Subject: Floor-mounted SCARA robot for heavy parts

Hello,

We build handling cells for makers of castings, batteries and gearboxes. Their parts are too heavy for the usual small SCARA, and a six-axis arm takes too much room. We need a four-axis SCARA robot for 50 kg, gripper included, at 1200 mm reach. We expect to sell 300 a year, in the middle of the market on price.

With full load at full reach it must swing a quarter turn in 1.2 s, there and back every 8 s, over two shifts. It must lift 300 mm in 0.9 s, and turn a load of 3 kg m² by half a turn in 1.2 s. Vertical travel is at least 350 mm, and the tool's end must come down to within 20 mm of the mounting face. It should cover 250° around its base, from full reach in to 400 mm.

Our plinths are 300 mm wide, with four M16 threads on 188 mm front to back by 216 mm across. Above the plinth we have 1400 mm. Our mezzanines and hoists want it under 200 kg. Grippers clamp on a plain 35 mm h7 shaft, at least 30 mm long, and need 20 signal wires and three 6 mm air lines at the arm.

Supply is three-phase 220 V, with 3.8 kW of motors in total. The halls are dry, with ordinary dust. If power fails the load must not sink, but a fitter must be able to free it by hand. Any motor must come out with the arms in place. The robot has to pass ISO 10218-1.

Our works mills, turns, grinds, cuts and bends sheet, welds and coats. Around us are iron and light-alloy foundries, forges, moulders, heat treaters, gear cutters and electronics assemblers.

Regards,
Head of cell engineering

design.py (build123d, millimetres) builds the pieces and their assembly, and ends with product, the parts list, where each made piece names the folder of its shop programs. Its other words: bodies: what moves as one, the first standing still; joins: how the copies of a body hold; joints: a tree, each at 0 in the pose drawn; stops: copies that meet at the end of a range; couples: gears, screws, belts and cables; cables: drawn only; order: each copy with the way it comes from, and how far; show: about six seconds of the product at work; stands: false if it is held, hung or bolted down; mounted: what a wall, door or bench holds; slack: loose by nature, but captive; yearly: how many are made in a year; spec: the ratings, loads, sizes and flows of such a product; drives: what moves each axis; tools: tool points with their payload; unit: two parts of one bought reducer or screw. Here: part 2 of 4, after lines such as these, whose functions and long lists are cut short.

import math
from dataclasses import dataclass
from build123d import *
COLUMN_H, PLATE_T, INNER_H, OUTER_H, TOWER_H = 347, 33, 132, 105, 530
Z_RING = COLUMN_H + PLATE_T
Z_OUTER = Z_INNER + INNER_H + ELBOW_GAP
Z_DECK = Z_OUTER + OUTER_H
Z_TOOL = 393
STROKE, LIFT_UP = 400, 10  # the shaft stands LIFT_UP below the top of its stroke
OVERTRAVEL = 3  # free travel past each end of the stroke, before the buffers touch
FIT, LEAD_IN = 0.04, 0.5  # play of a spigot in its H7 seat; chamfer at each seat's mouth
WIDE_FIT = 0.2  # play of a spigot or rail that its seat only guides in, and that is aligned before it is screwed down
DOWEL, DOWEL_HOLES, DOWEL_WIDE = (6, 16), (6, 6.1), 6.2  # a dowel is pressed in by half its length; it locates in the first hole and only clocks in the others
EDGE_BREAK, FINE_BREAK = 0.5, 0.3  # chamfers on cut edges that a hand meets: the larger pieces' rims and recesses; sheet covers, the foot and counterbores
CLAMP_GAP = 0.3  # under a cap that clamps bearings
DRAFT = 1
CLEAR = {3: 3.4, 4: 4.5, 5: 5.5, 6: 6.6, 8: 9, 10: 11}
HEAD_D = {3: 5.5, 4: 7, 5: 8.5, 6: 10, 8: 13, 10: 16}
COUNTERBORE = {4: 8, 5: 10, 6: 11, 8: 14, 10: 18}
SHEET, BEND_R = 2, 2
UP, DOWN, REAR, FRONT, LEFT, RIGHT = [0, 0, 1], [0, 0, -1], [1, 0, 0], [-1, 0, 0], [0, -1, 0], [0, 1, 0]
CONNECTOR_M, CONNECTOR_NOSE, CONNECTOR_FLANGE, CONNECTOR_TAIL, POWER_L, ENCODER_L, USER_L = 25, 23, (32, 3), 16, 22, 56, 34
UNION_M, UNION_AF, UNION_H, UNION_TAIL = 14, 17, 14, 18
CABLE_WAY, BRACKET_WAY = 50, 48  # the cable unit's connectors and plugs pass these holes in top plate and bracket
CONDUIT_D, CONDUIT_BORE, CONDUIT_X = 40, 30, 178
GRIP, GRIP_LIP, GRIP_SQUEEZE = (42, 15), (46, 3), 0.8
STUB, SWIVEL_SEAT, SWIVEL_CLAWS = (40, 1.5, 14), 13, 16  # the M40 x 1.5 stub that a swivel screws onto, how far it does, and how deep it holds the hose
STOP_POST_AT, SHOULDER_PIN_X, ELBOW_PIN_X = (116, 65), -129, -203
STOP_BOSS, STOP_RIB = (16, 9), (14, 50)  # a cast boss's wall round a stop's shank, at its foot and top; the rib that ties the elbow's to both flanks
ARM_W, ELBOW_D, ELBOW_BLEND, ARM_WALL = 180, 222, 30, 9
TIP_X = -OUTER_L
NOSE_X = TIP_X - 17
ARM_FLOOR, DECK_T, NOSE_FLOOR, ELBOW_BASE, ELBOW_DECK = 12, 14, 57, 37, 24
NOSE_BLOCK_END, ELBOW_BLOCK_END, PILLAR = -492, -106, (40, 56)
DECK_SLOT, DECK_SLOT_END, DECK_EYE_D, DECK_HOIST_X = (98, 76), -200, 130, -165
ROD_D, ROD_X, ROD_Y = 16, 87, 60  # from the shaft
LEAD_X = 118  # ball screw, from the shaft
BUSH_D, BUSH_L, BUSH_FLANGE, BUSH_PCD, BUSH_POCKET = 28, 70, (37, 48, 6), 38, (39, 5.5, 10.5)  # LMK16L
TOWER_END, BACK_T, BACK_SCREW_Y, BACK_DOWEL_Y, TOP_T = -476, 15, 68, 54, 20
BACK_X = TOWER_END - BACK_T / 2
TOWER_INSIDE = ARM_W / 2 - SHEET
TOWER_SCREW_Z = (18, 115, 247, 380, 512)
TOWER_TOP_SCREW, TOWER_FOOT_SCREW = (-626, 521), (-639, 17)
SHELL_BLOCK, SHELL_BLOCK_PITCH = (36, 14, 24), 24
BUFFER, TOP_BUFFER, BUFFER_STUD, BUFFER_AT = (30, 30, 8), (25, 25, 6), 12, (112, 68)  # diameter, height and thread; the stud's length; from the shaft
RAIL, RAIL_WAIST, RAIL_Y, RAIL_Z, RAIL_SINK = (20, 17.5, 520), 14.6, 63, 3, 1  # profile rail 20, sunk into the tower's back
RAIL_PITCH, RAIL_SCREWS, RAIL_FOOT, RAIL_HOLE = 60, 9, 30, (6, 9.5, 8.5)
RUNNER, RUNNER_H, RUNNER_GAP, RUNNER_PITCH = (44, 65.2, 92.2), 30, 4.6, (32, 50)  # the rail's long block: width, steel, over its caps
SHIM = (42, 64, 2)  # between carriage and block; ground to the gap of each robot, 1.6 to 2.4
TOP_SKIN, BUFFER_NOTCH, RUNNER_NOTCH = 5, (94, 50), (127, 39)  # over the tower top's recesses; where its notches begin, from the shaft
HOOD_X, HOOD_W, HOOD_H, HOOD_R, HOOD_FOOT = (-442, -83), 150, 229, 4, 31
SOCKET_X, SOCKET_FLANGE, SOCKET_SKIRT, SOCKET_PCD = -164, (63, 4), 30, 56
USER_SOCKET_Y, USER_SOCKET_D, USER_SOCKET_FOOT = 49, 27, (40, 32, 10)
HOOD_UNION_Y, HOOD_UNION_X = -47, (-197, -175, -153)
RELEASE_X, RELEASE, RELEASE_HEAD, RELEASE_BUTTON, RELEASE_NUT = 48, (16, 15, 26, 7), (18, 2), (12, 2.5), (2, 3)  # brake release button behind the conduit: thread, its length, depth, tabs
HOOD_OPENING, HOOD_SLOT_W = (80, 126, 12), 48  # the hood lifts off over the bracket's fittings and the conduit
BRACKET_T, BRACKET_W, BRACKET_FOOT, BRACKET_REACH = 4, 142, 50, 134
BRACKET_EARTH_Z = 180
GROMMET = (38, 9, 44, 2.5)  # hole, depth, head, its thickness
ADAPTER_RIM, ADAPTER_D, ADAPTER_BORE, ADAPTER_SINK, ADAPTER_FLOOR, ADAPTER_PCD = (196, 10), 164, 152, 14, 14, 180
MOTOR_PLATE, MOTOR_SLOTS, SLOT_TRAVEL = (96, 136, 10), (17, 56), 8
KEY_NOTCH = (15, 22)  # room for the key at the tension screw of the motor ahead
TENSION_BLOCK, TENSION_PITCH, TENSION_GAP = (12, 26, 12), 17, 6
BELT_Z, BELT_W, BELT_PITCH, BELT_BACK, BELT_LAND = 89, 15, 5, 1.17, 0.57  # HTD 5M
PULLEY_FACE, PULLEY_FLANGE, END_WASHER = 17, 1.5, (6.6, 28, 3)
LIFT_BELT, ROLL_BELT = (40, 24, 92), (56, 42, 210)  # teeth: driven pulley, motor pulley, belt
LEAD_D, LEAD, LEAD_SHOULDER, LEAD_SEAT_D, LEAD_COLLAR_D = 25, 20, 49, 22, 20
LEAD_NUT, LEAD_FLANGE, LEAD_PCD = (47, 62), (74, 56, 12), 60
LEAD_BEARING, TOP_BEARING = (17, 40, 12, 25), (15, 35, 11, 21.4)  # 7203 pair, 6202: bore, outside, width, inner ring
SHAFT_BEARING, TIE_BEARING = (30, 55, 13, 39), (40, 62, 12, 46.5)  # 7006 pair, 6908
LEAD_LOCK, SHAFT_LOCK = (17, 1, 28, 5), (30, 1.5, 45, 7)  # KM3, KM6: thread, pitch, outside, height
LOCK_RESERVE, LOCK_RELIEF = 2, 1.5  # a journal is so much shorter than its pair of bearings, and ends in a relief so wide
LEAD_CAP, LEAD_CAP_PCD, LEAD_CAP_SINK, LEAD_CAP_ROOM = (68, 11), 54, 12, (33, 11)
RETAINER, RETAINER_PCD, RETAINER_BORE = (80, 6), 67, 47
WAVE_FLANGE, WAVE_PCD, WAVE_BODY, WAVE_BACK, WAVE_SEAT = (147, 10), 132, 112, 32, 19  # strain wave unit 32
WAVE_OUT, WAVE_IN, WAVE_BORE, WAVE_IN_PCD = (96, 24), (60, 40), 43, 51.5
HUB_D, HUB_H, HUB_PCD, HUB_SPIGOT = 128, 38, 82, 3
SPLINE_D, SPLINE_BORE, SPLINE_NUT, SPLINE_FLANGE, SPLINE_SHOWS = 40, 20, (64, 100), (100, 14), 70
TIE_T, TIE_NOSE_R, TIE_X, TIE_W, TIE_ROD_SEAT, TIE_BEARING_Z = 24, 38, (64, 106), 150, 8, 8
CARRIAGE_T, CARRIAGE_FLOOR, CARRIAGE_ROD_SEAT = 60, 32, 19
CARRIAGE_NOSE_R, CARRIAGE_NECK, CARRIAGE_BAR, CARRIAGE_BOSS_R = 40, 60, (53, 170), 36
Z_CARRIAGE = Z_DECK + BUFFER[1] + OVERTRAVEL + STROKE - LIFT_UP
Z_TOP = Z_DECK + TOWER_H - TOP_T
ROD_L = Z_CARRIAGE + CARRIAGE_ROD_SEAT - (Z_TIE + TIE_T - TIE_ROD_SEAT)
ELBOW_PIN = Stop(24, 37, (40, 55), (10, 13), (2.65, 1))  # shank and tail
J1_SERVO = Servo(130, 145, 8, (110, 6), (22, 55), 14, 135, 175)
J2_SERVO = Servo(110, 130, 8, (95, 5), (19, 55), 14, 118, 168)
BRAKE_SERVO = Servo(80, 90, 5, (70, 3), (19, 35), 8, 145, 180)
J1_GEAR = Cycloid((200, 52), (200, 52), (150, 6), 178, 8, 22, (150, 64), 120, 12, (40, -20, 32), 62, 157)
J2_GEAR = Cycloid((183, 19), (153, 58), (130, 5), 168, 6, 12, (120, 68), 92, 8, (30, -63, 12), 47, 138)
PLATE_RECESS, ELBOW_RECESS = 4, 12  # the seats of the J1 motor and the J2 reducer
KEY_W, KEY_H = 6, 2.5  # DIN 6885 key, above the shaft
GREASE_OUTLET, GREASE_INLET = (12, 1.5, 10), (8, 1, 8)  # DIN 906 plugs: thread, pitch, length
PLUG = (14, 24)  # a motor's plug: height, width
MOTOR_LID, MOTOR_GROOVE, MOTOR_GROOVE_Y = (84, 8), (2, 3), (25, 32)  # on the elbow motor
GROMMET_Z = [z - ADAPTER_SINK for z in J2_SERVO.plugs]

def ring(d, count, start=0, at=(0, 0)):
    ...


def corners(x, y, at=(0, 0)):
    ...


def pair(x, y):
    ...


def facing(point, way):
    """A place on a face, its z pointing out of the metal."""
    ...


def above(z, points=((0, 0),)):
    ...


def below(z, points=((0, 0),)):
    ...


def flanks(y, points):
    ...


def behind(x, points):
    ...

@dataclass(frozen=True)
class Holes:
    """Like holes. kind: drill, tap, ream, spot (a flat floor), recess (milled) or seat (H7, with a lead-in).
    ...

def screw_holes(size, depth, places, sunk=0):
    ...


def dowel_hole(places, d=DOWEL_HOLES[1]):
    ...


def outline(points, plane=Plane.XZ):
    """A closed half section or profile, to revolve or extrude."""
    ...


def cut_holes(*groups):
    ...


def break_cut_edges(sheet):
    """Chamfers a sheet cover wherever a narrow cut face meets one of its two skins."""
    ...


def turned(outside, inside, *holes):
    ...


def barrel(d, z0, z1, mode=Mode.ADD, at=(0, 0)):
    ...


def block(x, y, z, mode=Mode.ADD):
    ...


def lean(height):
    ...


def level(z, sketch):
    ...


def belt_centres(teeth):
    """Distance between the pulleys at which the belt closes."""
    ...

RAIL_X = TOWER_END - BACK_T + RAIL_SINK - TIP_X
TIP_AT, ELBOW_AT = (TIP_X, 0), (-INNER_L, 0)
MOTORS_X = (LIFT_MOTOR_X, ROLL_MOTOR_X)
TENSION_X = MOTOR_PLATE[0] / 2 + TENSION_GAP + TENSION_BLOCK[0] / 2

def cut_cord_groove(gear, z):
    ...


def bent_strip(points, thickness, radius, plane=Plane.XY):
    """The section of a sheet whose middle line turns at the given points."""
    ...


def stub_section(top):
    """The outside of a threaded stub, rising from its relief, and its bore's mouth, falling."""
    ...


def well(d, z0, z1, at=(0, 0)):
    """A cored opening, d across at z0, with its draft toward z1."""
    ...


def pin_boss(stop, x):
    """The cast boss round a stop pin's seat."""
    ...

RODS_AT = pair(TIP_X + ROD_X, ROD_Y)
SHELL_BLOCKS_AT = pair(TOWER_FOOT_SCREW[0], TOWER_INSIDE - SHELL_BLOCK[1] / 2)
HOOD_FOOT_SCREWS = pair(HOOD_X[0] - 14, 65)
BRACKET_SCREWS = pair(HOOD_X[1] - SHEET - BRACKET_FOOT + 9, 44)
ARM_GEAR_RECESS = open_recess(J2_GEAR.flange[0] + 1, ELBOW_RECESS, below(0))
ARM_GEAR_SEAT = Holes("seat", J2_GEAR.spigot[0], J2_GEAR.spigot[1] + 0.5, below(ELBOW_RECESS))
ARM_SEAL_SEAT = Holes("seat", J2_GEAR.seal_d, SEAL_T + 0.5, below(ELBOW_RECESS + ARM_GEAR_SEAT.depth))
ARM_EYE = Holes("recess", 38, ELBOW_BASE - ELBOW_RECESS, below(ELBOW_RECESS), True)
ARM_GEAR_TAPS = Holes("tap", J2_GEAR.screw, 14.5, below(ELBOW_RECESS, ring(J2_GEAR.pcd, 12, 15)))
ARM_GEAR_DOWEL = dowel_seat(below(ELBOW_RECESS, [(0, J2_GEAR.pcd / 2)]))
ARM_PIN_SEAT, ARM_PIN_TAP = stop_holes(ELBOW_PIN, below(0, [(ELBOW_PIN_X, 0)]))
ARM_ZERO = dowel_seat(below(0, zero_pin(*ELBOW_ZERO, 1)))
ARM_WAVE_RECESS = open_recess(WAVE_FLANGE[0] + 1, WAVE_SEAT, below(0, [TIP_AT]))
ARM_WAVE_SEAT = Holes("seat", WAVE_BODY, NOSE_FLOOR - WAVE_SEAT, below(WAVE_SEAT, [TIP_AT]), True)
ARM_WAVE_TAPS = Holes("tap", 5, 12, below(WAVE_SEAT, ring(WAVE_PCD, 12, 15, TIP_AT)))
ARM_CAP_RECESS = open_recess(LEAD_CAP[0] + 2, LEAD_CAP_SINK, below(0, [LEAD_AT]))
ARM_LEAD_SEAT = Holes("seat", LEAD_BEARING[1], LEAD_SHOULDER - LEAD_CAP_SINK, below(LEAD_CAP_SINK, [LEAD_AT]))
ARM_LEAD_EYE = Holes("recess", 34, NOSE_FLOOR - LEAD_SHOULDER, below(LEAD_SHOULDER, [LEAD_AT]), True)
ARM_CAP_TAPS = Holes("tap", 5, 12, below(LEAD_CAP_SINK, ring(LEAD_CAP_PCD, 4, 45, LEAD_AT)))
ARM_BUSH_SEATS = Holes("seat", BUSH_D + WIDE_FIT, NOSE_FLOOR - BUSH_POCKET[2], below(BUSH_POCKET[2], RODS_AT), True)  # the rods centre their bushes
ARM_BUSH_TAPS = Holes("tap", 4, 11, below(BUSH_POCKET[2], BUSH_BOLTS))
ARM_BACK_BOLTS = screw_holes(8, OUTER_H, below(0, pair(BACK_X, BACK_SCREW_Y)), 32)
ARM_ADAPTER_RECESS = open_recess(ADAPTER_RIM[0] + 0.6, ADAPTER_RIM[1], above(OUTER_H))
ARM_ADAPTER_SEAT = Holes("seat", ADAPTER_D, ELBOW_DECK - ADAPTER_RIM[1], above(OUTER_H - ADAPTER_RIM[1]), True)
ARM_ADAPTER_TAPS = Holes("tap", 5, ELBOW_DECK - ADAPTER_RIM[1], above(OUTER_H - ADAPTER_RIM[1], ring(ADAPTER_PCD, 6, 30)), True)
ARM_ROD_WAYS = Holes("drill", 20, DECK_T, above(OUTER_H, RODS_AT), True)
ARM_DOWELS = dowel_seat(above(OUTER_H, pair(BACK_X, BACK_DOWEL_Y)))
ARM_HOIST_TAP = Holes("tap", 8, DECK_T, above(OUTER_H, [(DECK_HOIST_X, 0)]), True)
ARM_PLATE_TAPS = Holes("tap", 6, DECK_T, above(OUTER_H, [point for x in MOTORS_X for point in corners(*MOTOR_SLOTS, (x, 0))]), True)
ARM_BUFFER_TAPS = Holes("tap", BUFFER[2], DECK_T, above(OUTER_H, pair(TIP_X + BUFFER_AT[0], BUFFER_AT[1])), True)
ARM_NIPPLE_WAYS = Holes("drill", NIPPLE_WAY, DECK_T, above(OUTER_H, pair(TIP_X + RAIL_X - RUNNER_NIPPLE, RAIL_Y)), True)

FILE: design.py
ARM_BRACKET_TAPS = Holes("tap", 6, DECK_T, above(OUTER_H, BRACKET_SCREWS), True)
ARM_SMALL_TAPS = Holes("tap", 4, 9, above(OUTER_H, HOOD_FOOT_SCREWS + [(x + TENSION_X, MOTOR_SLOTS[1] + k * TENSION_PITCH / 2) for x in MOTORS_X for k in (-1, 1)]
                                          + [(x + k * SHELL_BLOCK_PITCH / 2, y) for x, y in SHELL_BLOCKS_AT for k in (-1, 1)]))


def outer_outline(inset=0):
    with BuildSketch() as arm:
        Circle(ELBOW_D / 2 - inset)
        with Locations((NOSE_X, 0)):
            Circle(ARM_W / 2 - inset)
        Rectangle(-NOSE_X, ARM_W - 2 * inset, align=(Align.MAX, Align.CENTER))
        fillet([v for v in arm.vertices() if -ELBOW_D < v.X < 0], ELBOW_BLEND + inset)
    return arm.sketch


def drafted(sketch, z0, z1, angle=DRAFT):
    """The outline at z0, narrowing toward z1."""
    with BuildPart() as body:
        extrude(level(z0, sketch), amount=abs(z1 - z0), dir=(0, 0, z1 - z0))
        draft(body.faces().filter_by(Plane.XY, reverse=True), Plane.XY.offset(z0), math.copysign(angle, z1 - z0))
    return body.part


def deck_opening(stock=0):
    """Both belts run in this milled opening: they are laid in from above, and lie open to view and to a tension gauge."""
    (front, rear), end = (w / 2 - stock for w in DECK_SLOT), DECK_SLOT_END - stock
    with BuildSketch() as opening:
        Polygon((TIP_X, -front), (end, -rear), (end, rear), (TIP_X, front), align=None)
        fillet(opening.vertices().group_by(Axis.X)[-1], 16 - stock)
        with Locations(TIP_AT):
            Circle(DECK_EYE_D / 2 - stock)
        fillet([v for v in opening.vertices() if TIP_X + 20 < v.X < TIP_X + DECK_EYE_D / 2], 12 + stock)
    return opening.sketch


def outer_room(past, stock=3):
    """The outer arm's core, with its prints through the deck, which leave stock for the mill."""
    roof, ledge, nose, elbow, far = OUTER_H - DECK_T, OUTER_H - ELBOW_DECK, NOSE_BLOCK_END, ELBOW_BLOCK_END, NOSE_X - ARM_W
    with BuildPart() as room:
        add(drafted(outer_outline(ARM_WALL - lean(DECK_T)), OUTER_H, 0))
        with BuildSketch(Plane.XZ) as side_view:
            Polygon((far, NOSE_FLOOR), (nose, NOSE_FLOOR), (nose + NOSE_FLOOR - ARM_FLOOR, ARM_FLOOR), (elbow - ELBOW_BASE + ARM_FLOOR, ARM_FLOOR), (elbow, ELBOW_BASE),
                    (ELBOW_D, ELBOW_BASE), (ELBOW_D, ledge), (elbow, ledge), (elbow - roof + ledge, roof), (far, roof), align=None)
            fillet(side_view.vertices(), 10)
            with Locations((ELBOW_PIN_X, 0)):
                Trapezoid(STOP_RIB[0] + 2 * lean(STOP_RIB[1]), STOP_RIB[1], 90 - DRAFT, align=(Align.CENTER, Align.MIN), mode=Mode.SUBTRACT)
            fillet([v for v in side_view.vertices() if abs(v.X - ELBOW_PIN_X) < STOP_RIB[0]], 6)
        extrude(amount=ELBOW_D, both=True, mode=Mode.INTERSECT)
        fillet([edge for edge in room.edges() - room.edges().filter_by(Axis.Y) if abs((edge % 0.5).Z) < 0.9], 4)
        with BuildSketch(mode=Mode.PRIVATE) as pillars:  # the tower's bolts pass through these
            with Locations(*pair(BACK_X, PILLAR[1] + 25)):
                RectangleRounded(PILLAR[0] - 8, 50, 12)
        for pillar in pillars.faces():
            add(drafted(pillar, 0, OUTER_H), mode=Mode.SUBTRACT)
        add(pin_boss(ELBOW_PIN, ELBOW_PIN_X), mode=Mode.SUBTRACT)
        fillet(room.edges(Select.NEW), 4)
        add(drafted(deck_opening(stock), roof, OUTER_H + past, 2 * DRAFT))
        add(well(ADAPTER_D - 2 * stock, OUTER_H - ELBOW_DECK, OUTER_H + past))
    return room.part


def bush_pockets():
    with BuildSketch() as pockets:
        with Locations(*RODS_AT):
            RectangleRounded(BUSH_POCKET[0], BUSH_POCKET[0], BUSH_POCKET[1])
    return pockets.sketch


def make_outer_arm():
    with BuildPart() as arm:
        add(drafted(outer_outline(), OUTER_H, 0))
        chamfer([edge for face in arm.faces().filter_by(Plane.XY) for edge in face.edges()], EDGE_BREAK)
        add(outer_room(5), mode=Mode.SUBTRACT)
        extrude(level(OUTER_H, deck_opening()), amount=DECK_T, dir=DOWN, mode=Mode.SUBTRACT)
        extrude(bush_pockets(), amount=BUSH_POCKET[2], mode=Mode.SUBTRACT)
        cut_holes(ARM_GEAR_RECESS, ARM_GEAR_SEAT, ARM_SEAL_SEAT, ARM_EYE, ARM_GEAR_TAPS, ARM_GEAR_DOWEL, ARM_PIN_SEAT, ARM_PIN_TAP, ARM_WAVE_RECESS, ARM_WAVE_SEAT, ARM_WAVE_TAPS,
                  ARM_CAP_RECESS, ARM_LEAD_SEAT, ARM_LEAD_EYE, ARM_CAP_TAPS, ARM_BUSH_SEATS, ARM_BUSH_TAPS, ARM_BACK_BOLTS, ARM_ADAPTER_RECESS,
                  ARM_ADAPTER_SEAT, ARM_ADAPTER_TAPS, ARM_ROD_WAYS, ARM_DOWELS, ARM_PLATE_TAPS, ARM_BUFFER_TAPS, ARM_NIPPLE_WAYS, ARM_BRACKET_TAPS, ARM_SMALL_TAPS, ARM_HOIST_TAP, ARM_ZERO)
        cut_cord_groove(J2_GEAR, ELBOW_RECESS)
    return arm.part


# Half sections of the turned pieces: (radius, z), rising outside and falling inside.
ADAPTER_Z = -ADAPTER_SINK - ADAPTER_FLOOR
ADAPTER_R = (ADAPTER_D - WIDE_FIT) / 2  # the motor centres itself in the reducer's input before the rim is screwed down
ADAPTER_OUTSIDE = [(ADAPTER_R - LEAD_IN, ADAPTER_Z), (ADAPTER_R, ADAPTER_Z + LEAD_IN), (ADAPTER_R, -ADAPTER_RIM[1]), (ADAPTER_RIM[0] / 2, -ADAPTER_RIM[1]),
                   (ADAPTER_RIM[0] / 2, -EDGE_BREAK), (ADAPTER_RIM[0] / 2 - EDGE_BREAK, 0)]
ADAPTER_INSIDE = [(ADAPTER_BORE / 2 + EDGE_BREAK, 0), (ADAPTER_BORE / 2, -EDGE_BREAK), (ADAPTER_BORE / 2, -ADAPTER_SINK), (J2_SERVO.pilot[0] / 2 + LEAD_IN, -ADAPTER_SINK),
                  (J2_SERVO.pilot[0] / 2, -ADAPTER_SINK - LEAD_IN), (J2_SERVO.pilot[0] / 2, ADAPTER_Z)]
ADAPTER_RIM_HOLES = screw_holes(5, ADAPTER_RIM[1], above(0, ring(ADAPTER_PCD, 6, 30)), 5.5)
ADAPTER_MOTOR_TAPS = Holes("tap", J2_SERVO.screw, ADAPTER_FLOOR, above(-ADAPTER_SINK, ring(J2_SERVO.pcd, 4, 45)), True)


def make_motor_adapter():
    return turned(ADAPTER_OUTSIDE, ADAPTER_INSIDE, ADAPTER_RIM_HOLES, ADAPTER_MOTOR_TAPS)


HUB_BORE_END = SPLINE_NUT[1] - SPLINE_SHOWS + 1
HUB_OUTSIDE = [(HUB_D / 2 - 1, 0), (HUB_D / 2, 1), (HUB_D / 2, HUB_H - 1), (HUB_D / 2 - 1, HUB_H), ((WAVE_IN[0] - FIT) / 2, HUB_H),
               ((WAVE_IN[0] - FIT) / 2, HUB_H + HUB_SPIGOT - LEAD_IN), ((WAVE_IN[0] - FIT) / 2 - LEAD_IN, HUB_H + HUB_SPIGOT)]
HUB_INSIDE = [(SPLINE_D / 2 + 2, HUB_H + HUB_SPIGOT), (SPLINE_D / 2 + 2, HUB_BORE_END), (SPLINE_NUT[0] / 2, HUB_BORE_END), (SPLINE_NUT[0] / 2, SPLINE_FLANGE[1] + LEAD_IN),
              (SPLINE_NUT[0] / 2 + LEAD_IN, SPLINE_FLANGE[1]), (SPLINE_FLANGE[0] / 2 + 0.5, SPLINE_FLANGE[1]), (SPLINE_FLANGE[0] / 2 + 0.5, 0)]
HUB_BOLTS = screw_holes(5, HUB_H - SPLINE_FLANGE[1], below(SPLINE_FLANGE[1], ring(HUB_PCD, 8, 22.5)), 8)
HUB_TAPS = Holes("tap", 8, 16.5, below(SPLINE_FLANGE[1], ring(HUB_PCD, 4, 45)))
HUB_DOWEL_AT = [(HUB_PCD / 2, 0)]
HUB_DOWEL = Holes("ream", DOWEL[0], HUB_H - SPLINE_FLANGE[1], below(SPLINE_FLANGE[1], HUB_DOWEL_AT), True)


def make_spline_hub():
    return turned(HUB_OUTSIDE, HUB_INSIDE, HUB_BOLTS, HUB_TAPS, HUB_DOWEL)


LEAD_CAP_Z = LEAD_CAP_SINK - CLAMP_GAP - LEAD_CAP[1]
LEAD_CAP_H = LEAD_SHOULDER - 2 * LEAD_BEARING[2] - LEAD_CAP_Z
LEAD_CAP_OUTSIDE = [(LEAD_CAP[0] / 2 - 0.5, 0), (LEAD_CAP[0] / 2, 0.5), (LEAD_CAP[0] / 2, LEAD_CAP[1]), (LEAD_BEARING[1] / 2 - 0.05, LEAD_CAP[1]),
                    (LEAD_BEARING[1] / 2 - 0.05, LEAD_CAP_H - LEAD_IN), (LEAD_BEARING[1] / 2 - 0.05 - LEAD_IN, LEAD_CAP_H)]
LEAD_CAP_INSIDE = [(LEAD_CAP_ROOM[0] / 2, LEAD_CAP_H), (LEAD_CAP_ROOM[0] / 2, LEAD_CAP_H - LEAD_CAP_ROOM[1]), (0, LEAD_CAP_H - LEAD_CAP_ROOM[1]), (0, 0)]
LEAD_CAP_HOLES = screw_holes(5, LEAD_CAP[1], below(0, ring(LEAD_CAP_PCD, 4, 45)), 5.5)


def make_bearing_cap():
    return turned(LEAD_CAP_OUTSIDE, LEAD_CAP_INSIDE, LEAD_CAP_HOLES)


RETAINER_SPIGOT = CARRIAGE_T + CLAMP_GAP - CARRIAGE_FLOOR - 2 * SHAFT_BEARING[2]
RETAINER_H = RETAINER_SPIGOT + RETAINER[1]
RETAINER_OUTSIDE = [(SHAFT_BEARING[1] / 2 - 0.05 - LEAD_IN, 0), (SHAFT_BEARING[1] / 2 - 0.05, LEAD_IN), (SHAFT_BEARING[1] / 2 - 0.05, RETAINER_SPIGOT),
                    (RETAINER[0] / 2, RETAINER_SPIGOT), (RETAINER[0] / 2, RETAINER_H - 0.5), (RETAINER[0] / 2 - 0.5, RETAINER_H)]
RETAINER_INSIDE = [(RETAINER_BORE / 2, RETAINER_H), (RETAINER_BORE / 2, 0)]
RETAINER_HOLES = screw_holes(5, RETAINER[1], above(RETAINER_H, ring(RETAINER_PCD, 4, 45)))


def make_bearing_retainer():
    return turned(RETAINER_OUTSIDE, RETAINER_INSIDE, RETAINER_HOLES)


SOCKET_H, SKIRT_R = SOCKET_FLANGE[1] + STUB[2], BRACKET_WAY / 2 - 0.25
SOCKET_OUTSIDE = [(SKIRT_R - LEAD_IN, -SOCKET_SKIRT), (SKIRT_R, LEAD_IN - SOCKET_SKIRT), (SKIRT_R, 0), (SOCKET_FLANGE[0] / 2, 0), (SOCKET_FLANGE[0] / 2, SOCKET_FLANGE[1]), *stub_section(SOCKET_H)[0]]
SOCKET_INSIDE = [*stub_section(SOCKET_H)[1], (CONDUIT_BORE / 2, 3), (GRIP[0] / 2, -3), (GRIP[0] / 2, -SOCKET_SKIRT)]
SOCKET_HOLES = screw_holes(4, SOCKET_FLANGE[1], below(0, ring(SOCKET_PCD, 4, 45)))


def make_conduit_socket():
    return turned(SOCKET_OUTSIDE, SOCKET_INSIDE, SOCKET_HOLES)


MOTOR_PLATE_SEAT = Holes("seat", BRAKE_SERVO.pilot[0], MOTOR_PLATE[2], above(MOTOR_PLATE[2]), True)
MOTOR_PLATE_TAPS = Holes("tap", BRAKE_SERVO.screw, MOTOR_PLATE[2], above(MOTOR_PLATE[2], ring(BRAKE_SERVO.pcd, 4, 45)), True)
MOTOR_PLATE_PULL = Holes("tap", 5, 13, behind(MOTOR_PLATE[0] / 2, [(MOTOR_SLOTS[1], MOTOR_PLATE[2] / 2)]))


def motor_plate_outline():
    with BuildSketch() as plate:
        Rectangle(*MOTOR_PLATE[:2])
        with Locations((-MOTOR_PLATE[0] / 2, MOTOR_PLATE[1] / 2)):
            Rectangle(*KEY_NOTCH, align=(Align.MIN, Align.MAX), mode=Mode.SUBTRACT)
        fillet(plate.vertices(), 4)
        with Locations(*corners(*MOTOR_SLOTS)):
            SlotCenterToCenter(SLOT_TRAVEL, 7, mode=Mode.SUBTRACT)
    return plate.sketch


def make_motor_plate():
    with BuildPart() as plate:
        extrude(motor_plate_outline(), amount=MOTOR_PLATE[2])
        cut_holes(MOTOR_PLATE_SEAT, MOTOR_PLATE_TAPS, MOTOR_PLATE_PULL)
    return plate.part


TENSION_HOLES = screw_holes(4, TENSION_BLOCK[2], above(TENSION_BLOCK[2], pair(0, TENSION_PITCH / 2)))
TENSION_PULL = screw_holes(5, TENSION_BLOCK[0], behind(TENSION_BLOCK[0] / 2, [(0, MOTOR_PLATE[2] / 2)]))
SHELL_BLOCK_HOLES = screw_holes(4, SHELL_BLOCK[2], above(SHELL_BLOCK[2], [(k * SHELL_BLOCK_PITCH / 2, 0) for k in (-1, 1)]), 12)
SHELL_BLOCK_TAP = Holes("tap", 4, SHELL_BLOCK[1], [facing((0, SHELL_BLOCK[1] / 2, TOWER_FOOT_SCREW[1]), (0, 1, 0))], True)


def drilled_block(size, *holes):
    with BuildPart() as piece:
        Box(*size, align=(Align.CENTER, Align.CENTER, Align.MIN))
        cut_holes(*holes)
    return piece.part


def make_tension_block():
    return drilled_block(TENSION_BLOCK, TENSION_HOLES, TENSION_PULL)


def make_shell_block():
    return drilled_block(SHELL_BLOCK, SHELL_BLOCK_HOLES, SHELL_BLOCK_TAP)


# ================================================================ lift: both plates are built about the shaft's axis
RODS = pair(ROD_X, ROD_Y)
SHIM_X = RAIL_X - RUNNER_H - SHIM[2]
CARRIAGE_X = (SHIM_X - CARRIAGE_BAR[0], SHIM_X)
RUNNER_BOLTS = corners(RUNNER_PITCH[0] / 2, RUNNER_PITCH[1] / 2)
LEAD_BOLTS = corners(LEAD_PCD / 2 * math.sin(math.radians(30)), LEAD_PCD / 2 * math.cos(math.radians(30)))
CARRIAGE_SEAT = Holes("seat", SHAFT_BEARING[1], CARRIAGE_T - CARRIAGE_FLOOR, above(CARRIAGE_T))
CARRIAGE_EYE = Holes("recess", RETAINER_BORE, CARRIAGE_FLOOR, above(CARRIAGE_FLOOR), True)
CARRIAGE_NUT_WAY = Holes("recess", LEAD_NUT[0] + 1, CARRIAGE_T, above(CARRIAGE_T, [(LEAD_X, 0)]), True)  # the screw centres its nut
CARRIAGE_NUT_TAPS = Holes("tap", 6, 14.5, below(0, [(LEAD_X + x, y) for x, y in LEAD_BOLTS]))
CARRIAGE_ROD_SEATS = Holes("seat", ROD_D, CARRIAGE_ROD_SEAT, below(0, RODS))
CARRIAGE_ROD_BOLTS = screw_holes(8, CARRIAGE_T - CARRIAGE_ROD_SEAT, above(CARRIAGE_T, RODS), 19)
CARRIAGE_TAPS = Holes("tap", 5, 11, above(CARRIAGE_T, ring(RETAINER_PCD, 4, 45)))
CARRIAGE_POCKET = Holes("recess", 36, CARRIAGE_T - 12, above(CARRIAGE_T, [(64, 0)]))
CARRIAGE_RUNNER_BOLTS = Holes("drill", 6, CARRIAGE_BAR[0], [facing((CARRIAGE_X[0], side * RAIL_Y + y, CARRIAGE_T / 2 + z), FRONT) for side in (-1, 1) for y, z in RUNNER_BOLTS], True)
CARRIAGE_BUFFER_TAPS = Holes("tap", TOP_BUFFER[2], BUFFER_STUD + 1.5, above(CARRIAGE_T, pair(*BUFFER_AT)))
TIE_SEAT = Holes("seat", TIE_BEARING[1], TIE_T - TIE_BEARING_Z + 1, above(TIE_T))  # the outer ring floats
TIE_EYE = Holes("recess", 56, TIE_T - TIE_SEAT.depth, above(TIE_T - TIE_SEAT.depth), True)
TIE_ROD_SEATS = Holes("seat", ROD_D, TIE_ROD_SEAT, above(TIE_T, RODS))
TIE_ROD_BOLTS = screw_holes(8, TIE_T - TIE_ROD_SEAT, below(0, RODS), 9)
ROD_TAPS = Holes("tap", 8, 20, above(ROD_L) + below(0))


def carriage_outline():
    """A nose for the shaft's bearings, and a bar that bolts to both rails' blocks, with a boss round the ball nut."""
    with BuildSketch() as carriage:
        Circle(CARRIAGE_NOSE_R)
        Rectangle(CARRIAGE_X[0], CARRIAGE_NECK, align=(Align.MIN, Align.CENTER))
        with Locations((sum(CARRIAGE_X) / 2, 0)):
            RectangleRounded(*CARRIAGE_BAR, 1)
        with Locations((LEAD_X, 0)):
            Circle(CARRIAGE_BOSS_R)
        fillet([v for v in carriage.vertices() if 1 < abs(v.Y) < CARRIAGE_BOSS_R], 10.5)
    return carriage.sketch


def tie_outline():
    """A round nose that flares to a straight back."""
    nose, x, half = TIE_NOSE_R, TIE_X, TIE_W / 2
    turn = math.atan2(half, x[0]) + math.acos(nose / math.hypot(x[0], half))
    tangent = (nose * math.cos(turn), nose * math.sin(turn))
    with BuildSketch() as plate:
        with BuildLine():
            Polyline((tangent[0], -tangent[1]), (x[0], -half), (x[1], -half), (x[1], half), (x[0], half), tangent)
            ThreePointArc(tangent, (-nose, 0), (tangent[0], -tangent[1]))
        make_face()
        fillet([v for v in plate.vertices() if v.X > 0], 2)
    return plate.sketch


def make_carriage():
    with BuildPart() as carriage:
        extrude(carriage_outline(), amount=CARRIAGE_T)
        cut_holes(CARRIAGE_SEAT, CARRIAGE_EYE, CARRIAGE_NUT_WAY, CARRIAGE_NUT_TAPS, CARRIAGE_ROD_SEATS, CARRIAGE_ROD_BOLTS, CARRIAGE_TAPS, CARRIAGE_POCKET,
                  CARRIAGE_RUNNER_BOLTS, CARRIAGE_BUFFER_TAPS)
    return carriage.part


def make_block_shim():
    with BuildPart() as shim:
        with BuildSketch():
            RectangleRounded(*SHIM[:2], 2)
        extrude(amount=SHIM[2])
        cut_holes(screw_holes(5, SHIM[2], above(SHIM[2], RUNNER_BOLTS)))
    return shim.part


def make_tie_plate():
    with BuildPart() as plate:
        extrude(tie_outline(), amount=TIE_T)
        cut_holes(TIE_SEAT, TIE_EYE, TIE_ROD_SEATS, TIE_ROD_BOLTS)
    return plate.part


def make_guide_rod():
    r = (ROD_D - 0.02) / 2
    return turned([(r - LEAD_IN, 0), (r, LEAD_IN), (r, ROD_L - LEAD_IN), (r - LEAD_IN, ROD_L)], [(0, ROD_L), (0, 0)], ROD_TAPS)


# ================================================================ tower and hood
TOP_BOLT_Y, TOP_BOLT_Z, TOP_DOWEL_Y, TOP_BACK = (-17, 17), 8, (-31, 31), TOWER_END - BACK_T - TIP_X
BUFFER_NOTCH_H = Z_CARRIAGE + LIFT_UP + OVERTRAVEL + CARRIAGE_T + TOP_BUFFER[1] - Z_TOP
TOP_NOTCHES = ((BUFFER_NOTCH, BUFFER_NOTCH_H), (RUNNER_NOTCH, TOP_T - TOP_SKIN))
BACK_POCKET, BACK_POCKET_Z, BACK_WEB = (90, 205), (152, 377), 5
RAIL_SCREW_Z = [RAIL_FOOT + k * RAIL_PITCH for k in range(RAIL_SCREWS)]
BACK_RAIL_TAPS = Holes("tap", 5, 9, [facing((RAIL_SINK - BACK_T / 2, side * RAIL_Y, RAIL_Z + z), FRONT) for side in (-1, 1) for z in RAIL_SCREW_Z])
BACK_HOIST_TAP = Holes("tap", 8, 16, above(TOWER_H))  # for an M8 eyebolt
BACK_FOOT_TAPS = Holes("tap", 8, 19, below(0, pair(0, BACK_SCREW_Y)))
BACK_FOOT_DOWELS = [dowel_hole(below(0, [at]), d) for d, at in zip(DOWEL_HOLES, pair(0, BACK_DOWEL_Y))]
BACK_EDGE_TAPS = Holes("tap", 4, 8, flanks(TOWER_INSIDE, [(0, z) for z in TOWER_SCREW_Z]))
BACK_TOP_BOLTS = screw_holes(8, BACK_T, behind(BACK_T / 2, [(y, TOWER_H - TOP_T + TOP_BOLT_Z) for y in TOP_BOLT_Y]), 9)
BACK_TOP_DOWELS = Holes("ream", 6, BACK_T, behind(BACK_T / 2, [(y, TOWER_H - TOP_T / 2) for y in TOP_DOWEL_Y]), True)
TOP_SEAT = Holes("seat", TOP_BEARING[1], TOP_BEARING[2] + 3, below(0, [(LEAD_X, 0)]))  # the outer ring floats
TOP_RECESS = Holes("recess", 140, TOP_T - TOP_SKIN, below(0, [(NOSE_X - TIP_X + 4, 0)]))
TOP_BACK_TAPS = Holes("tap", 8, 21.5, behind(TOP_BACK, [(y, TOP_BOLT_Z) for y in TOP_BOLT_Y]))
TOP_DOWELS = [dowel_hole(behind(TOP_BACK, [(y, TOP_T / 2)]), d) for d, y in zip(DOWEL_HOLES, TOP_DOWEL_Y)]
TOP_EDGE_TAPS = Holes("tap", 4, 8, flanks(TOWER_INSIDE, [(TOWER_TOP_SCREW[0] - TIP_X, TOWER_TOP_SCREW[1] - TOWER_H + TOP_T)]))
SHELL_SCREWS = [(BACK_X - NOSE_X, z) for z in TOWER_SCREW_Z] + [(x - NOSE_X, z) for x, z in (TOWER_TOP_SCREW, TOWER_FOOT_SCREW)]


def back_pockets():
    with BuildSketch(Plane.YZ.offset(-BACK_T / 2)) as pockets:
        with Locations(*[(0, z) for z in BACK_POCKET_Z]):
            RectangleRounded(*BACK_POCKET, 12)
    return pockets.sketch


def rail_seats():
    """They run out at the foot."""
    with BuildSketch(Plane.YZ.offset(-BACK_T / 2)) as seats:
        with Locations(*[(side * RAIL_Y, RAIL_Z + RAIL[2] + 5.5) for side in (-1, 1)]):
            RectangleRounded(RAIL[0] + WIDE_FIT, RAIL[2] + 16, 5.5, align=(Align.CENTER, Align.MAX))
    return seats.sketch

def make_tower_back():
    with BuildPart() as back:
        Box(BACK_T, 2 * TOWER_INSIDE, TOWER_H, align=(Align.CENTER, Align.CENTER, Align.MIN))
        extrude(back_pockets(), amount=BACK_T - BACK_WEB, dir=(1, 0, 0), mode=Mode.SUBTRACT)
        extrude(rail_seats(), amount=RAIL_SINK, dir=(1, 0, 0), mode=Mode.SUBTRACT)
        cut_holes(BACK_FOOT_TAPS, *BACK_FOOT_DOWELS, BACK_EDGE_TAPS, BACK_TOP_BOLTS, BACK_TOP_DOWELS, BACK_RAIL_TAPS, BACK_HOIST_TAP)
    return back.part


def tower_top_outline():
    with BuildSketch() as top:
        with Locations((NOSE_X - TIP_X + 0.4, 0)):
            Circle(TOWER_INSIDE)
            Rectangle(TOP_BACK - (NOSE_X - TIP_X + 0.4), 2 * TOWER_INSIDE, align=(Align.MIN, Align.CENTER))
    return top.sketch


def top_notches(x, y):
    """Room in both rear corners, for the carriage's buffers and for the rails and their blocks. They run out at the edges."""
    width, depth = TOP_BACK + 8 - x, TOWER_INSIDE + 8 - y
    with BuildSketch() as notches:
        with Locations(*pair(x + width / 2, y + depth / 2)):
            RectangleRounded(width, depth, 5.5)
    return notches.sketch


def make_tower_top():
    with BuildPart() as top:
        extrude(tower_top_outline(), amount=TOP_T)
        for corner, height in TOP_NOTCHES:
            extrude(top_notches(*corner), amount=height, dir=UP, mode=Mode.SUBTRACT)
        cut_holes(TOP_SEAT, TOP_RECESS, TOP_BACK_TAPS, *TOP_DOWELS, TOP_EDGE_TAPS)
    return top.part


def make_tower_shell():
    length = TOWER_END - NOSE_X
    with BuildPart() as shell:
        with BuildSketch():
            for r, mode in ((ARM_W / 2, Mode.ADD), (TOWER_INSIDE, Mode.SUBTRACT)):
                Circle(r, mode=mode)
                Rectangle(length, 2 * r, align=(Align.MIN, Align.CENTER), mode=mode)
        extrude(amount=TOWER_H)
        break_cut_edges(shell)
        cut_holes(screw_holes(4, SHEET, flanks(ARM_W / 2, SHELL_SCREWS)))
    return shell.part


# The hood and the bracket are built about the conduit's axis, on the deck.
HOOD_FRONT, HOOD_BACK = (x - SOCKET_X for x in HOOD_X)
HOOD_SCREWS, HOOD_OPENING_AT = pair(60, 54), (-7, 3)
HOOD_TOP_HOLES = Holes("drill", CLEAR[5], SHEET, above(HOOD_H, HOOD_SCREWS), True)  # a size up, for the bends' tolerance
HOOD_FOOT_HOLES = screw_holes(4, SHEET, above(SHEET, [(x - SOCKET_X, y) for x, y in HOOD_FOOT_SCREWS]))
HOOD_LINE = [(HOOD_FRONT - HOOD_FOOT, SHEET / 2), (HOOD_FRONT + SHEET / 2, SHEET / 2), (HOOD_FRONT + SHEET / 2, HOOD_H - SHEET / 2),
             (HOOD_BACK - SHEET / 2, HOOD_H - SHEET / 2), (HOOD_BACK - SHEET / 2, 0)]
BRACKET_BACK, BRACKET_TOP = HOOD_BACK - SHEET, HOOD_H - SHEET
BRACKET_LINE = [(BRACKET_BACK - BRACKET_FOOT, BRACKET_T / 2), (BRACKET_BACK - BRACKET_T / 2, BRACKET_T / 2),
                (BRACKET_BACK - BRACKET_T / 2, BRACKET_TOP - BRACKET_T / 2), (BRACKET_BACK - BRACKET_REACH, BRACKET_TOP - BRACKET_T / 2)]
BRACKET_FEET = [(x - SOCKET_X, y) for x, y in BRACKET_SCREWS]
BRACKET_FOOT_HOLES = screw_holes(6, BRACKET_T, above(BRACKET_T, BRACKET_FEET))
BRACKET_GROMMETS = Holes("drill", GROMMET[0], BRACKET_T, behind(BRACKET_BACK, [(0, z) for z in GROMMET_Z]), True)
BRACKET_USER_SOCKET = Holes("drill", CONNECTOR_M + 0.4, BRACKET_T, above(BRACKET_TOP, [(0, USER_SOCKET_Y)]), True)
BRACKET_UNIONS = Holes("drill", UNION_M + 0.4, BRACKET_T, above(BRACKET_TOP, [(x - SOCKET_X, HOOD_UNION_Y) for x in HOOD_UNION_X]), True)
BRACKET_RELEASE = Holes("drill", RELEASE[0] + 0.2, BRACKET_T, above(BRACKET_TOP, [(RELEASE_X, 0)]), True)
BRACKET_EARTH = screw_holes(5, BRACKET_T, behind(BRACKET_BACK, [(0, BRACKET_EARTH_Z)]))
BRACKET_HOLES = [BRACKET_FOOT_HOLES, BRACKET_GROMMETS, BRACKET_USER_SOCKET, BRACKET_UNIONS, BRACKET_RELEASE, BRACKET_EARTH, Holes("drill", BRACKET_WAY, BRACKET_T, above(BRACKET_TOP), True),
                 Holes("drill", 12, BRACKET_T, above(BRACKET_TOP, BRACKET_FEET), True)]  # the last two let a driver reach the foot
BRACKET_SOCKET_TAPS = Holes("tap", 4, BRACKET_T, above(BRACKET_TOP, ring(SOCKET_PCD, 4, 45)), True)
BRACKET_HOOD_TAPS = Holes("tap", 4, BRACKET_T, above(BRACKET_TOP, HOOD_SCREWS), True)


def hood_opening():
    with BuildSketch() as opening:
        with Locations(HOOD_OPENING_AT):
            RectangleRounded(*HOOD_OPENING)
    return opening.sketch


def make_hood():
    with BuildPart() as hood:
        extrude(bent_strip(HOOD_LINE, SHEET, HOOD_R, Plane.XZ), amount=HOOD_W / 2 - SHEET, both=True)
        extrude(level(HOOD_H, hood_opening()), amount=-SHEET, mode=Mode.SUBTRACT)
        block((0, HOOD_BACK), (-HOOD_SLOT_W / 2, HOOD_SLOT_W / 2), (0, HOOD_H), Mode.SUBTRACT)
        break_cut_edges(hood)
        cut_holes(HOOD_TOP_HOLES, HOOD_FOOT_HOLES)
    return hood.part


def hood_side_outline():
    with BuildSketch() as side:
        Rectangle(HOOD_BACK - HOOD_FRONT, HOOD_H, align=(Align.CENTER, Align.MIN))
        fillet(side.vertices().group_by(Axis.Y)[-1], HOOD_R + SHEET)
    return side.sketch


def make_hood_side():
    with BuildPart() as side:
        extrude(hood_side_outline(), amount=SHEET)
        break_cut_edges(side)
    return side.part


def make_conduit_bracket():
    """It carries the conduit and the user's fittings, so that the harness stays when the hood comes off."""
    with BuildPart() as bracket:
        extrude(bent_strip(BRACKET_LINE, BRACKET_T, BRACKET_T, Plane.XZ), amount=BRACKET_W / 2, both=True)
        cut_holes(*BRACKET_HOLES, BRACKET_SOCKET_TAPS, BRACKET_HOOD_TAPS)
    return bracket.part


# ================================================================ bought: motors and reducers
def servo_rotor_drum(servo):
    return 0.55 * servo.frame, -servo.flange - 0.55 * servo.body, -servo.flange - 6


def servo_case(servo, fluted, banded=False):
    """The flange's face lies on z = 0, the body below it, the plugs toward +x. The corners are fluted for the screws over the given length."""
    half, cap, reach = servo.frame / 2, 0.82 * servo.frame, servo.pcd / 2 * math.sqrt(0.5) - HEAD_D[servo.screw] / 2 - 2.5
    with BuildPart() as case:
        with BuildSketch() as frame:
            Rectangle(servo.frame, servo.frame)
            chamfer(frame.vertices(), 6 if banded else 3)
        extrude(amount=-servo.body)
        with BuildSketch(Plane.XY.offset(-servo.flange)):
            with Locations(*corners(reach + half / 2, reach + half / 2)):
                RectangleRounded(half, half, 8)
        extrude(amount=-fluted, mode=Mode.SUBTRACT)
        with BuildSketch(Plane.XY.offset(-servo.body)) as encoder:
            Rectangle(cap, cap)
            chamfer(encoder.vertices(), 0.12 * cap if banded else 2 * (cap / 2 - reach) + 4)
        extrude(amount=servo.body - servo.length + (MOTOR_LID[1] if banded else 0))
        chamfer(case.faces().sort_by(Axis.Z)[0].edges(), 2 if banded else 3)
        barrel(servo.pilot[0] - FIT, 0, servo.pilot[1])
        for z in servo.plugs:
            block((cap / 2 - 1, half + PLUG[0]), (-PLUG[1] / 2, PLUG[1] / 2), (-z - PLUG[1] / 2, -z + PLUG[1] / 2))
        if banded:  # the elbow motor: its round lid, grooves along its body, ways for the screws through its band, and its domed terminal cover
            barrel(MOTOR_LID[0], -servo.length, MOTOR_LID[1] - servo.length)
            with BuildSketch(Plane.XY.offset(-servo.flange)):
                with PolarLocations(half, 4):
                    with Locations(*[at for y in MOTOR_GROOVE_Y for at in pair(0, y)]):
                        Rectangle(2 * MOTOR_GROOVE[0], MOTOR_GROOVE[1])
            extrude(amount=-fluted, mode=Mode.SUBTRACT)
            for at in ring(servo.pcd, 4, 45):
                barrel(COUNTERBORE[servo.screw], -servo.length, -servo.flange, Mode.SUBTRACT, at)
            with Locations((-half, 0, -51)):
                with Locations((-15, 0, 0)):
                    Cylinder(20, 32, rotation=(0, 90, 0))
                with Locations((-34, 0, 0)):
                    Cylinder(18, 8, rotation=(0, 90, 0))
                with Locations((-38, 0, 0)):
                    Sphere(18, rotation=(0, 90, 0))
        drum = servo_rotor_drum(servo)
        barrel(drum[0] + 1, drum[1] - 0.5, drum[2] + 0.5, Mode.SUBTRACT)
        barrel(servo.shaft[0] + 4 + FIT, drum[1] - 12.5, servo.pilot[1], Mode.SUBTRACT)
        cut_holes(screw_holes(servo.screw, servo.flange, above(0, ring(servo.pcd, 4, 45))))
    return case.part


def servo_end_tap(servo):
    return Holes("tap", 6, 18, above(servo.shaft[1]))


def servo_rotor(servo):
    r, length = servo.shaft[0] / 2, servo.shaft[1]
    drum = servo_rotor_drum(servo)
    with BuildPart() as rotor:
        revolve(outline([(0, drum[1] - 12), (r + 2, drum[1] - 12), (r + 2, servo.shoulder), (r, servo.shoulder), (r, length - LEAD_IN), (r - LEAD_IN, length), (0, length)]), Axis.Z)
        barrel(*drum)
        block((0, r + KEY_H), (-KEY_W / 2, KEY_W / 2), (servo.shoulder + 3, length - 3))
        cut_holes(servo_end_tap(servo))
    return rotor.part


def cut_keyed_bore(d, z0, z1):
    barrel(d + 0.02, z0, z1, Mode.SUBTRACT)
    block((0, d / 2 + KEY_H + 0.3), (-KEY_W / 2 - 0.01, KEY_W / 2 + 0.01), (z0, z1), Mode.SUBTRACT)


def make_shoulder_motor():
    return servo_case(J1_SERVO, J1_SERVO.length)


def make_shoulder_rotor():
    return servo_rotor(J1_SERVO)


def make_elbow_motor():
    return servo_case(J2_SERVO, 65, banded=True)


def make_elbow_rotor():
    return servo_rotor(J2_SERVO)


def make_brake_motor():
    return servo_case(BRAKE_SERVO, BRAKE_SERVO.length)


def make_brake_motor_rotor():
    return servo_rotor(BRAKE_SERVO)


def cycloid_bolts(gear):
    return screw_holes(gear.screw, gear.flange[1], above(gear.flange[1], ring(gear.pcd, 12, 15)), gear.flange[1] - gear.grip)


def cycloid_taps(gear):
    """The output's threads: for the arm's screws, and for the plugs of the grease outlet and inlet."""
    face = gear.output[1]
    return (Holes("tap", 10, 24, above(face, gear.output_bolts())), Holes("tap", GREASE_OUTLET[0], GREASE_OUTLET[2] + 1.5, above(face), True, fine=GREASE_OUTLET[1]),
            Holes("tap", GREASE_INLET[0], GREASE_INLET[2] + 3, above(face, [(gear.inlet, 0)]), fine=GREASE_INLET[1]))


def cycloid_case(gear):
    with BuildPart() as case:
        barrel(gear.flange[0], 0, gear.flange[1])
        barrel(gear.body[0], 0, gear.body[1])
        barrel(gear.spigot[0] - FIT, -gear.spigot[1], 0)
        barrel(gear.output[0] + 0.1, 3, gear.body[1], Mode.SUBTRACT)
        barrel(gear.output[0] + 8.2, 19.9, 40.1, Mode.SUBTRACT)  # the main bearings' race
        barrel(gear.sleeve[0] + 0.1, -gear.spigot[1], 3, Mode.SUBTRACT)
        cut_holes(cycloid_bolts(gear), dowel_hole(below(0, [(0, gear.pcd / 2)]), DOWEL_WIDE))
    return case.part


def cycloid_output(gear):
    with BuildPart() as output:
        barrel(gear.output[0] - FIT, 3.5, gear.output[1])
        chamfer(output.edges().sort_by(Axis.Z)[-1], LEAD_IN)
        barrel(gear.output[0] + 8, 20, 40)
        barrel(gear.sleeve[0] + 0.1, 0, gear.sleeve[2] + 0.1, Mode.SUBTRACT)
        barrel(gear.sleeve[0] + 12.1, 0, 11, Mode.SUBTRACT)
        barrel(0.6 * gear.sleeve[0] + 0.1, 0, gear.pinion + 6.5, Mode.SUBTRACT)
        barrel(4, 10, gear.output[1], Mode.SUBTRACT, (gear.inlet, 0))  # fresh grease goes down here, and drives the old out through the gears
        cut_holes(*cycloid_taps(gear), dowel_hole(above(gear.output[1], [(0, gear.out_pcd / 2)])))
    return output.part


def cycloid_input(gear, servo, shaft_end):
    """A draw screw pulls it onto the end of the motor's shaft."""
    with BuildPart() as pinion:
        barrel(*gear.sleeve)
        barrel(gear.sleeve[0] + 12, 4, 10)  # its bearing, which floats along the axis
        barrel(0.6 * gear.sleeve[0], gear.sleeve[2], gear.pinion)
        cut_keyed_bore(servo.shaft[0], gear.sleeve[1], shaft_end)
        barrel(CLEAR[6], shaft_end, gear.pinion, Mode.SUBTRACT)
    return pinion.part


Z_J1_MOTOR, Z_J2_MOTOR, Z_J2_GEAR = COLUMN_H + PLATE_RECESS, Z_DECK - ADAPTER_SINK, Z_OUTER + ELBOW_RECESS


def make_shoulder_reducer_case():
    return cycloid_case(J1_GEAR)


def make_shoulder_reducer_output():
    return cycloid_output(J1_GEAR)


def make_shoulder_reducer_input():
    return cycloid_input(J1_GEAR, J1_SERVO, Z_J1_MOTOR + J1_SERVO.shaft[1] - Z_RING)


def make_elbow_reducer_case():
    return cycloid_case(J2_GEAR)


def make_elbow_reducer_output():
    return cycloid_output(J2_GEAR)


def make_elbow_reducer_input():
    return cycloid_input(J2_GEAR, J2_SERVO, Z_J2_GEAR - Z_J2_MOTOR + J2_SERVO.shaft[1])


WAVE_BOLTS = screw_holes(5, WAVE_FLANGE[1], above(WAVE_FLANGE[1], ring(WAVE_PCD, 12, 15)))
WAVE_OUT_TAPS = Holes("tap", 5, 11, above(WAVE_OUT[1], ring(HUB_PCD, 8, 22.5)))
WAVE_IN_TAPS = Holes("tap", 4, 12, below(-WAVE_IN[1], ring(WAVE_IN_PCD, 6)))


def make_roll_reducer_case():
    with BuildPart() as case:
        barrel(WAVE_BODY - FIT, -WAVE_BACK, WAVE_OUT[1] - 1)
        barrel(WAVE_FLANGE[0], 0, WAVE_FLANGE[1])
        barrel(WAVE_OUT[0] + 0.1, 1.9, WAVE_OUT[1], Mode.SUBTRACT)
        barrel(WAVE_OUT[0] + 6.1, 5.9, 18.1, Mode.SUBTRACT)  # the crossed roller race
        barrel(WAVE_IN[0] + 0.06, -WAVE_BACK, 2, Mode.SUBTRACT)
        barrel(82.1, -24.1, -9.9, Mode.SUBTRACT)
        cut_holes(WAVE_BOLTS)
    return case.part


def make_roll_reducer_output():
    with BuildPart() as output:
        barrel(WAVE_OUT[0], 2, WAVE_OUT[1])
        barrel(WAVE_OUT[0] + 6, 6, 18)
        barrel(WAVE_IN[0], 0, WAVE_OUT[1], Mode.SUBTRACT)
        cut_holes(WAVE_OUT_TAPS, dowel_hole(above(WAVE_OUT[1], HUB_DOWEL_AT)))
    return output.part


def make_roll_reducer_input():
    with BuildPart() as shaft:
        barrel(WAVE_IN[0] - FIT, -WAVE_IN[1], WAVE_OUT[1] - 6)
        barrel(82, -24, -10)  # the wave generator
        barrel(WAVE_BORE, -WAVE_IN[1], WAVE_OUT[1], Mode.SUBTRACT)
        cut_holes(WAVE_IN_TAPS)
    return shaft.part


# ================================================================ bought: belts, screw, spline and bearings
PULLEY_HALF = PULLEY_FACE / 2 + PULLEY_FLANGE
MOTOR_HUB = (32, PULLEY_HALF, OUTER_H + MOTOR_PLATE[2] - BRAKE_SERVO.shoulder - BELT_Z)  # an end screw clamps the pulley to the shaft's shoulder
LEAD_HUB, SET_SCREW_Z = (38, NOSE_FLOOR + 4 - BELT_Z, -PULLEY_HALF), -PULLEY_HALF - 5.5  # the floor under it keeps this pulley on its key
ROLL_PULLEY_SEAT = WAVE_SEAT + WAVE_IN[1] - BELT_Z
ROLL_PULLEY_BOLTS = screw_holes(4, PULLEY_HALF - ROLL_PULLEY_SEAT, above(PULLEY_HALF, ring(WAVE_IN_PCD, 6)))
LEAD_PULLEY_TAP = Holes("tap", 5, (LEAD_HUB[0] - LEAD_SEAT_D) / 2, [facing((-LEAD_HUB[0] / 2, 0, SET_SCREW_Z), FRONT)], True)


def pitch_radius(teeth):
    return teeth * BELT_PITCH / math.tau


def belt_lay(teeth):
    """Radii, centre distance, slant and length of a run; the driven pulley turns about the origin, the motor's lies toward +x."""
    big, small, centres = pitch_radius(teeth[0]), pitch_radius(teeth[1]), belt_centres(teeth)
    slant = math.asin((big - small) / centres)
    return big, small, centres, slant, centres * math.cos(slant)


def belt_point(lay, s, out):
    """The point s along the loop, clockwise from the top of the driven pulley, and so far outside the pitch line."""
    big, small, centres, a, run = lay
    wrap = small * (math.pi - 2 * a)
    if s < run:
        return (big + out) * math.sin(a) + s * math.cos(a), (big + out) * math.cos(a) - s * math.sin(a)
    if s < run + wrap:
        t = math.pi / 2 - a - (s - run) / small
        return centres + (small + out) * math.cos(t), (small + out) * math.sin(t)
    if s < 2 * run + wrap:
        s -= run + wrap
        return centres + (small + out) * math.sin(a) - s * math.cos(a), -(small + out) * math.cos(a) - s * math.sin(a)
    t = a - math.pi / 2 - (s - 2 * run - wrap) / big
    return (big + out) * math.cos(t), (big + out) * math.sin(t)


def groove_angles(teeth):
    """Where a groove of the driven and of the motor pulley takes a tooth of the belt."""
    big, small, _, a, run = belt_lay(teeth)
    return math.degrees(math.pi / 2 - a + BELT_PITCH / 2 / big), math.degrees(math.pi / 2 - a + (run - BELT_PITCH / 2) % BELT_PITCH / small)


def timing_belt(teeth):
    lay = belt_lay(teeth)
    big, small, centres, _, run = lay
    tooth = [(-1.55, 0), (-0.9, 1.9), (0.9, 1.9), (1.55, 0)]
    top = [belt_point(lay, s, BELT_BACK) for s in (0, run)]
    low = [(x, -y) for x, y in top]
    with BuildPart() as belt:
        with BuildLine() as back:
            Line(*top)
            ThreePointArc(top[1], (centres + small + BELT_BACK, 0), low[1])
            Line(low[1], low[0])
            ThreePointArc(low[0], (-big - BELT_BACK, 0), top[0])
        inside = Wire.make_polygon([belt_point(lay, (k + 0.5) * BELT_PITCH + u, -BELT_LAND - deep) for k in range(teeth[2]) for u, deep in tooth])
        extrude(level(-BELT_W / 2, Face(back.wire(), [inside])), amount=BELT_W, dir=UP, clean=False)
    return belt.part


def timing_pulley(teeth, groove_angle, hub, bore, *holes, keyed=True):
    """The teeth are centred on z = 0; a keyway lies toward +x."""
    r = pitch_radius(teeth) - BELT_LAND
    groove = [(-1.7, 0), (-1.1, 2.15), (1.1, 2.15), (1.7, 0)]
    angles = [(math.radians(groove_angle) + math.tau * k / teeth + u / r, r - deep) for k in range(teeth) for u, deep in groove]
    with BuildPart() as pulley:
        barrel(*hub)
        barrel(round(2 * r + 5), -PULLEY_HALF, PULLEY_HALF)
        if keyed:
            cut_keyed_bore(bore, -40, 40)
        else:
            barrel(bore, -40, 40, Mode.SUBTRACT)
            barrel(WAVE_IN[0], -40, ROLL_PULLEY_SEAT, Mode.SUBTRACT)
        cut_holes(*holes)
        rim = Wire.make_polygon([(radius * math.cos(t), radius * math.sin(t)) for t, radius in angles])
        extrude(level(-PULLEY_FACE / 2, Face(Wire.make_circle(r + 5), [rim])), amount=PULLEY_FACE, dir=UP, mode=Mode.SUBTRACT, clean=False)
    return pulley.part


def make_lift_belt():
    return timing_belt(LIFT_BELT)


def make_roll_belt():
    return timing_belt(ROLL_BELT)


def make_lift_motor_pulley():
    return timing_pulley(LIFT_BELT[1], groove_angles(LIFT_BELT)[1], MOTOR_HUB, BRAKE_SERVO.shaft[0])


def make_roll_motor_pulley():
    return timing_pulley(ROLL_BELT[1], groove_angles(ROLL_BELT)[1], MOTOR_HUB, BRAKE_SERVO.shaft[0])


def make_ball_screw_pulley():
    return timing_pulley(LIFT_BELT[0], groove_angles(LIFT_BELT)[0], LEAD_HUB, LEAD_SEAT_D, LEAD_PULLEY_TAP)


def make_reducer_pulley():
    return timing_pulley(ROLL_BELT[0], groove_angles(ROLL_BELT)[0], (WAVE_IN[0] + 10, ROLL_PULLEY_SEAT - 3, -PULLEY_HALF), WAVE_BORE, ROLL_PULLEY_BOLTS, keyed=False)


Z_LEAD = Z_OUTER + LEAD_SHOULDER
LEAD_THREAD = (BELT_Z + PULLEY_HALF - LEAD_SHOULDER, Z_TOP - Z_LEAD - 2)
LEAD_TAIL = -2 * LEAD_BEARING[2]
LEAD_NUT_HOLES = screw_holes(6, LEAD_FLANGE[2], below(-LEAD_FLANGE[2], LEAD_BOLTS))
LEAD_NUT_PORT = Holes("tap", 6, 7.5, [facing((0, -LEAD_FLANGE[0] / 2, -LEAD_FLANGE[2] / 2), LEFT)])


def cut_lock_relief(lock, z0, z1):
    """The relief between a journal and the thread of its lock nut."""
    add(Pos(0, 0, z0) * bush_ring(lock[0] - 1.5 * lock[1], lock[0] + 1, z1 - z0), mode=Mode.SUBTRACT)


def make_ball_screw():
    """The shoulder for the fixed bearings lies on z = 0."""
    top = Z_TOP - Z_LEAD + 1
    with BuildPart() as screw:
        barrel(LEAD_BEARING[0], LEAD_TAIL - LEAD_LOCK[3] - 3, 0)
        cut_lock_relief(LEAD_LOCK, LEAD_TAIL + LOCK_RESERVE - LOCK_RELIEF, LEAD_TAIL + LOCK_RESERVE)
        barrel(LEAD_SEAT_D, 0, LEAD_THREAD[0])
        barrel(LEAD_D, *LEAD_THREAD)
        barrel(LEAD_COLLAR_D, LEAD_THREAD[1], top)
        barrel(TOP_BEARING[0] + 0.01, top, top + TOP_BEARING[2])  # m5
        block((0, LEAD_SEAT_D / 2 + KEY_H), (-KEY_W / 2, KEY_W / 2), (LEAD_THREAD[0] - 35, LEAD_THREAD[0] - 3))
    return screw.part


def make_ball_nut():
    with BuildPart() as nut:
        with BuildSketch():
            Circle(LEAD_FLANGE[0] / 2)
            Rectangle(LEAD_FLANGE[1], LEAD_FLANGE[0] + 1, mode=Mode.INTERSECT)
        extrude(amount=-LEAD_FLANGE[2])
        barrel(LEAD_NUT[0] - FIT, 0, LEAD_NUT[1] - LEAD_FLANGE[2])
        barrel(LEAD_D + FIT, -LEAD_FLANGE[2], LEAD_NUT[1], Mode.SUBTRACT)
        cut_holes(LEAD_NUT_HOLES, LEAD_NUT_PORT, Holes("drill", 3, (LEAD_FLANGE[0] - LEAD_D) / 2, LEAD_NUT_PORT.places, True))
    return nut.part


SHAFT_JOURNAL = Z_CARRIAGE + CARRIAGE_FLOOR - Z_TOOL
SHAFT_THREAD = SHAFT_JOURNAL + 2 * SHAFT_BEARING[2]
SHAFT_L = SHAFT_THREAD + SHAFT_LOCK[3] + 3
CIRCLIP, CIRCLIP_LUG = (37.5, 1.75, 4.4), (6, 5, 5.6)  # DIN 471, 40 x 1.75: groove, thickness, back; its lugs' height, width and gap
CIRCLIP_Z = (TIE_BEARING_Z + TIE_BEARING[2], TIE_BEARING_Z - CIRCLIP[1])  # in the tie plate, above and below the bearing
SPLINE_TRACKS, TRACK_D = ring(SPLINE_D + 3, 4, 45), 6
SPLINE_NUT_HOLES = screw_holes(8, SPLINE_FLANGE[1], below(0, ring(HUB_PCD, 4, 45)), 8.5)
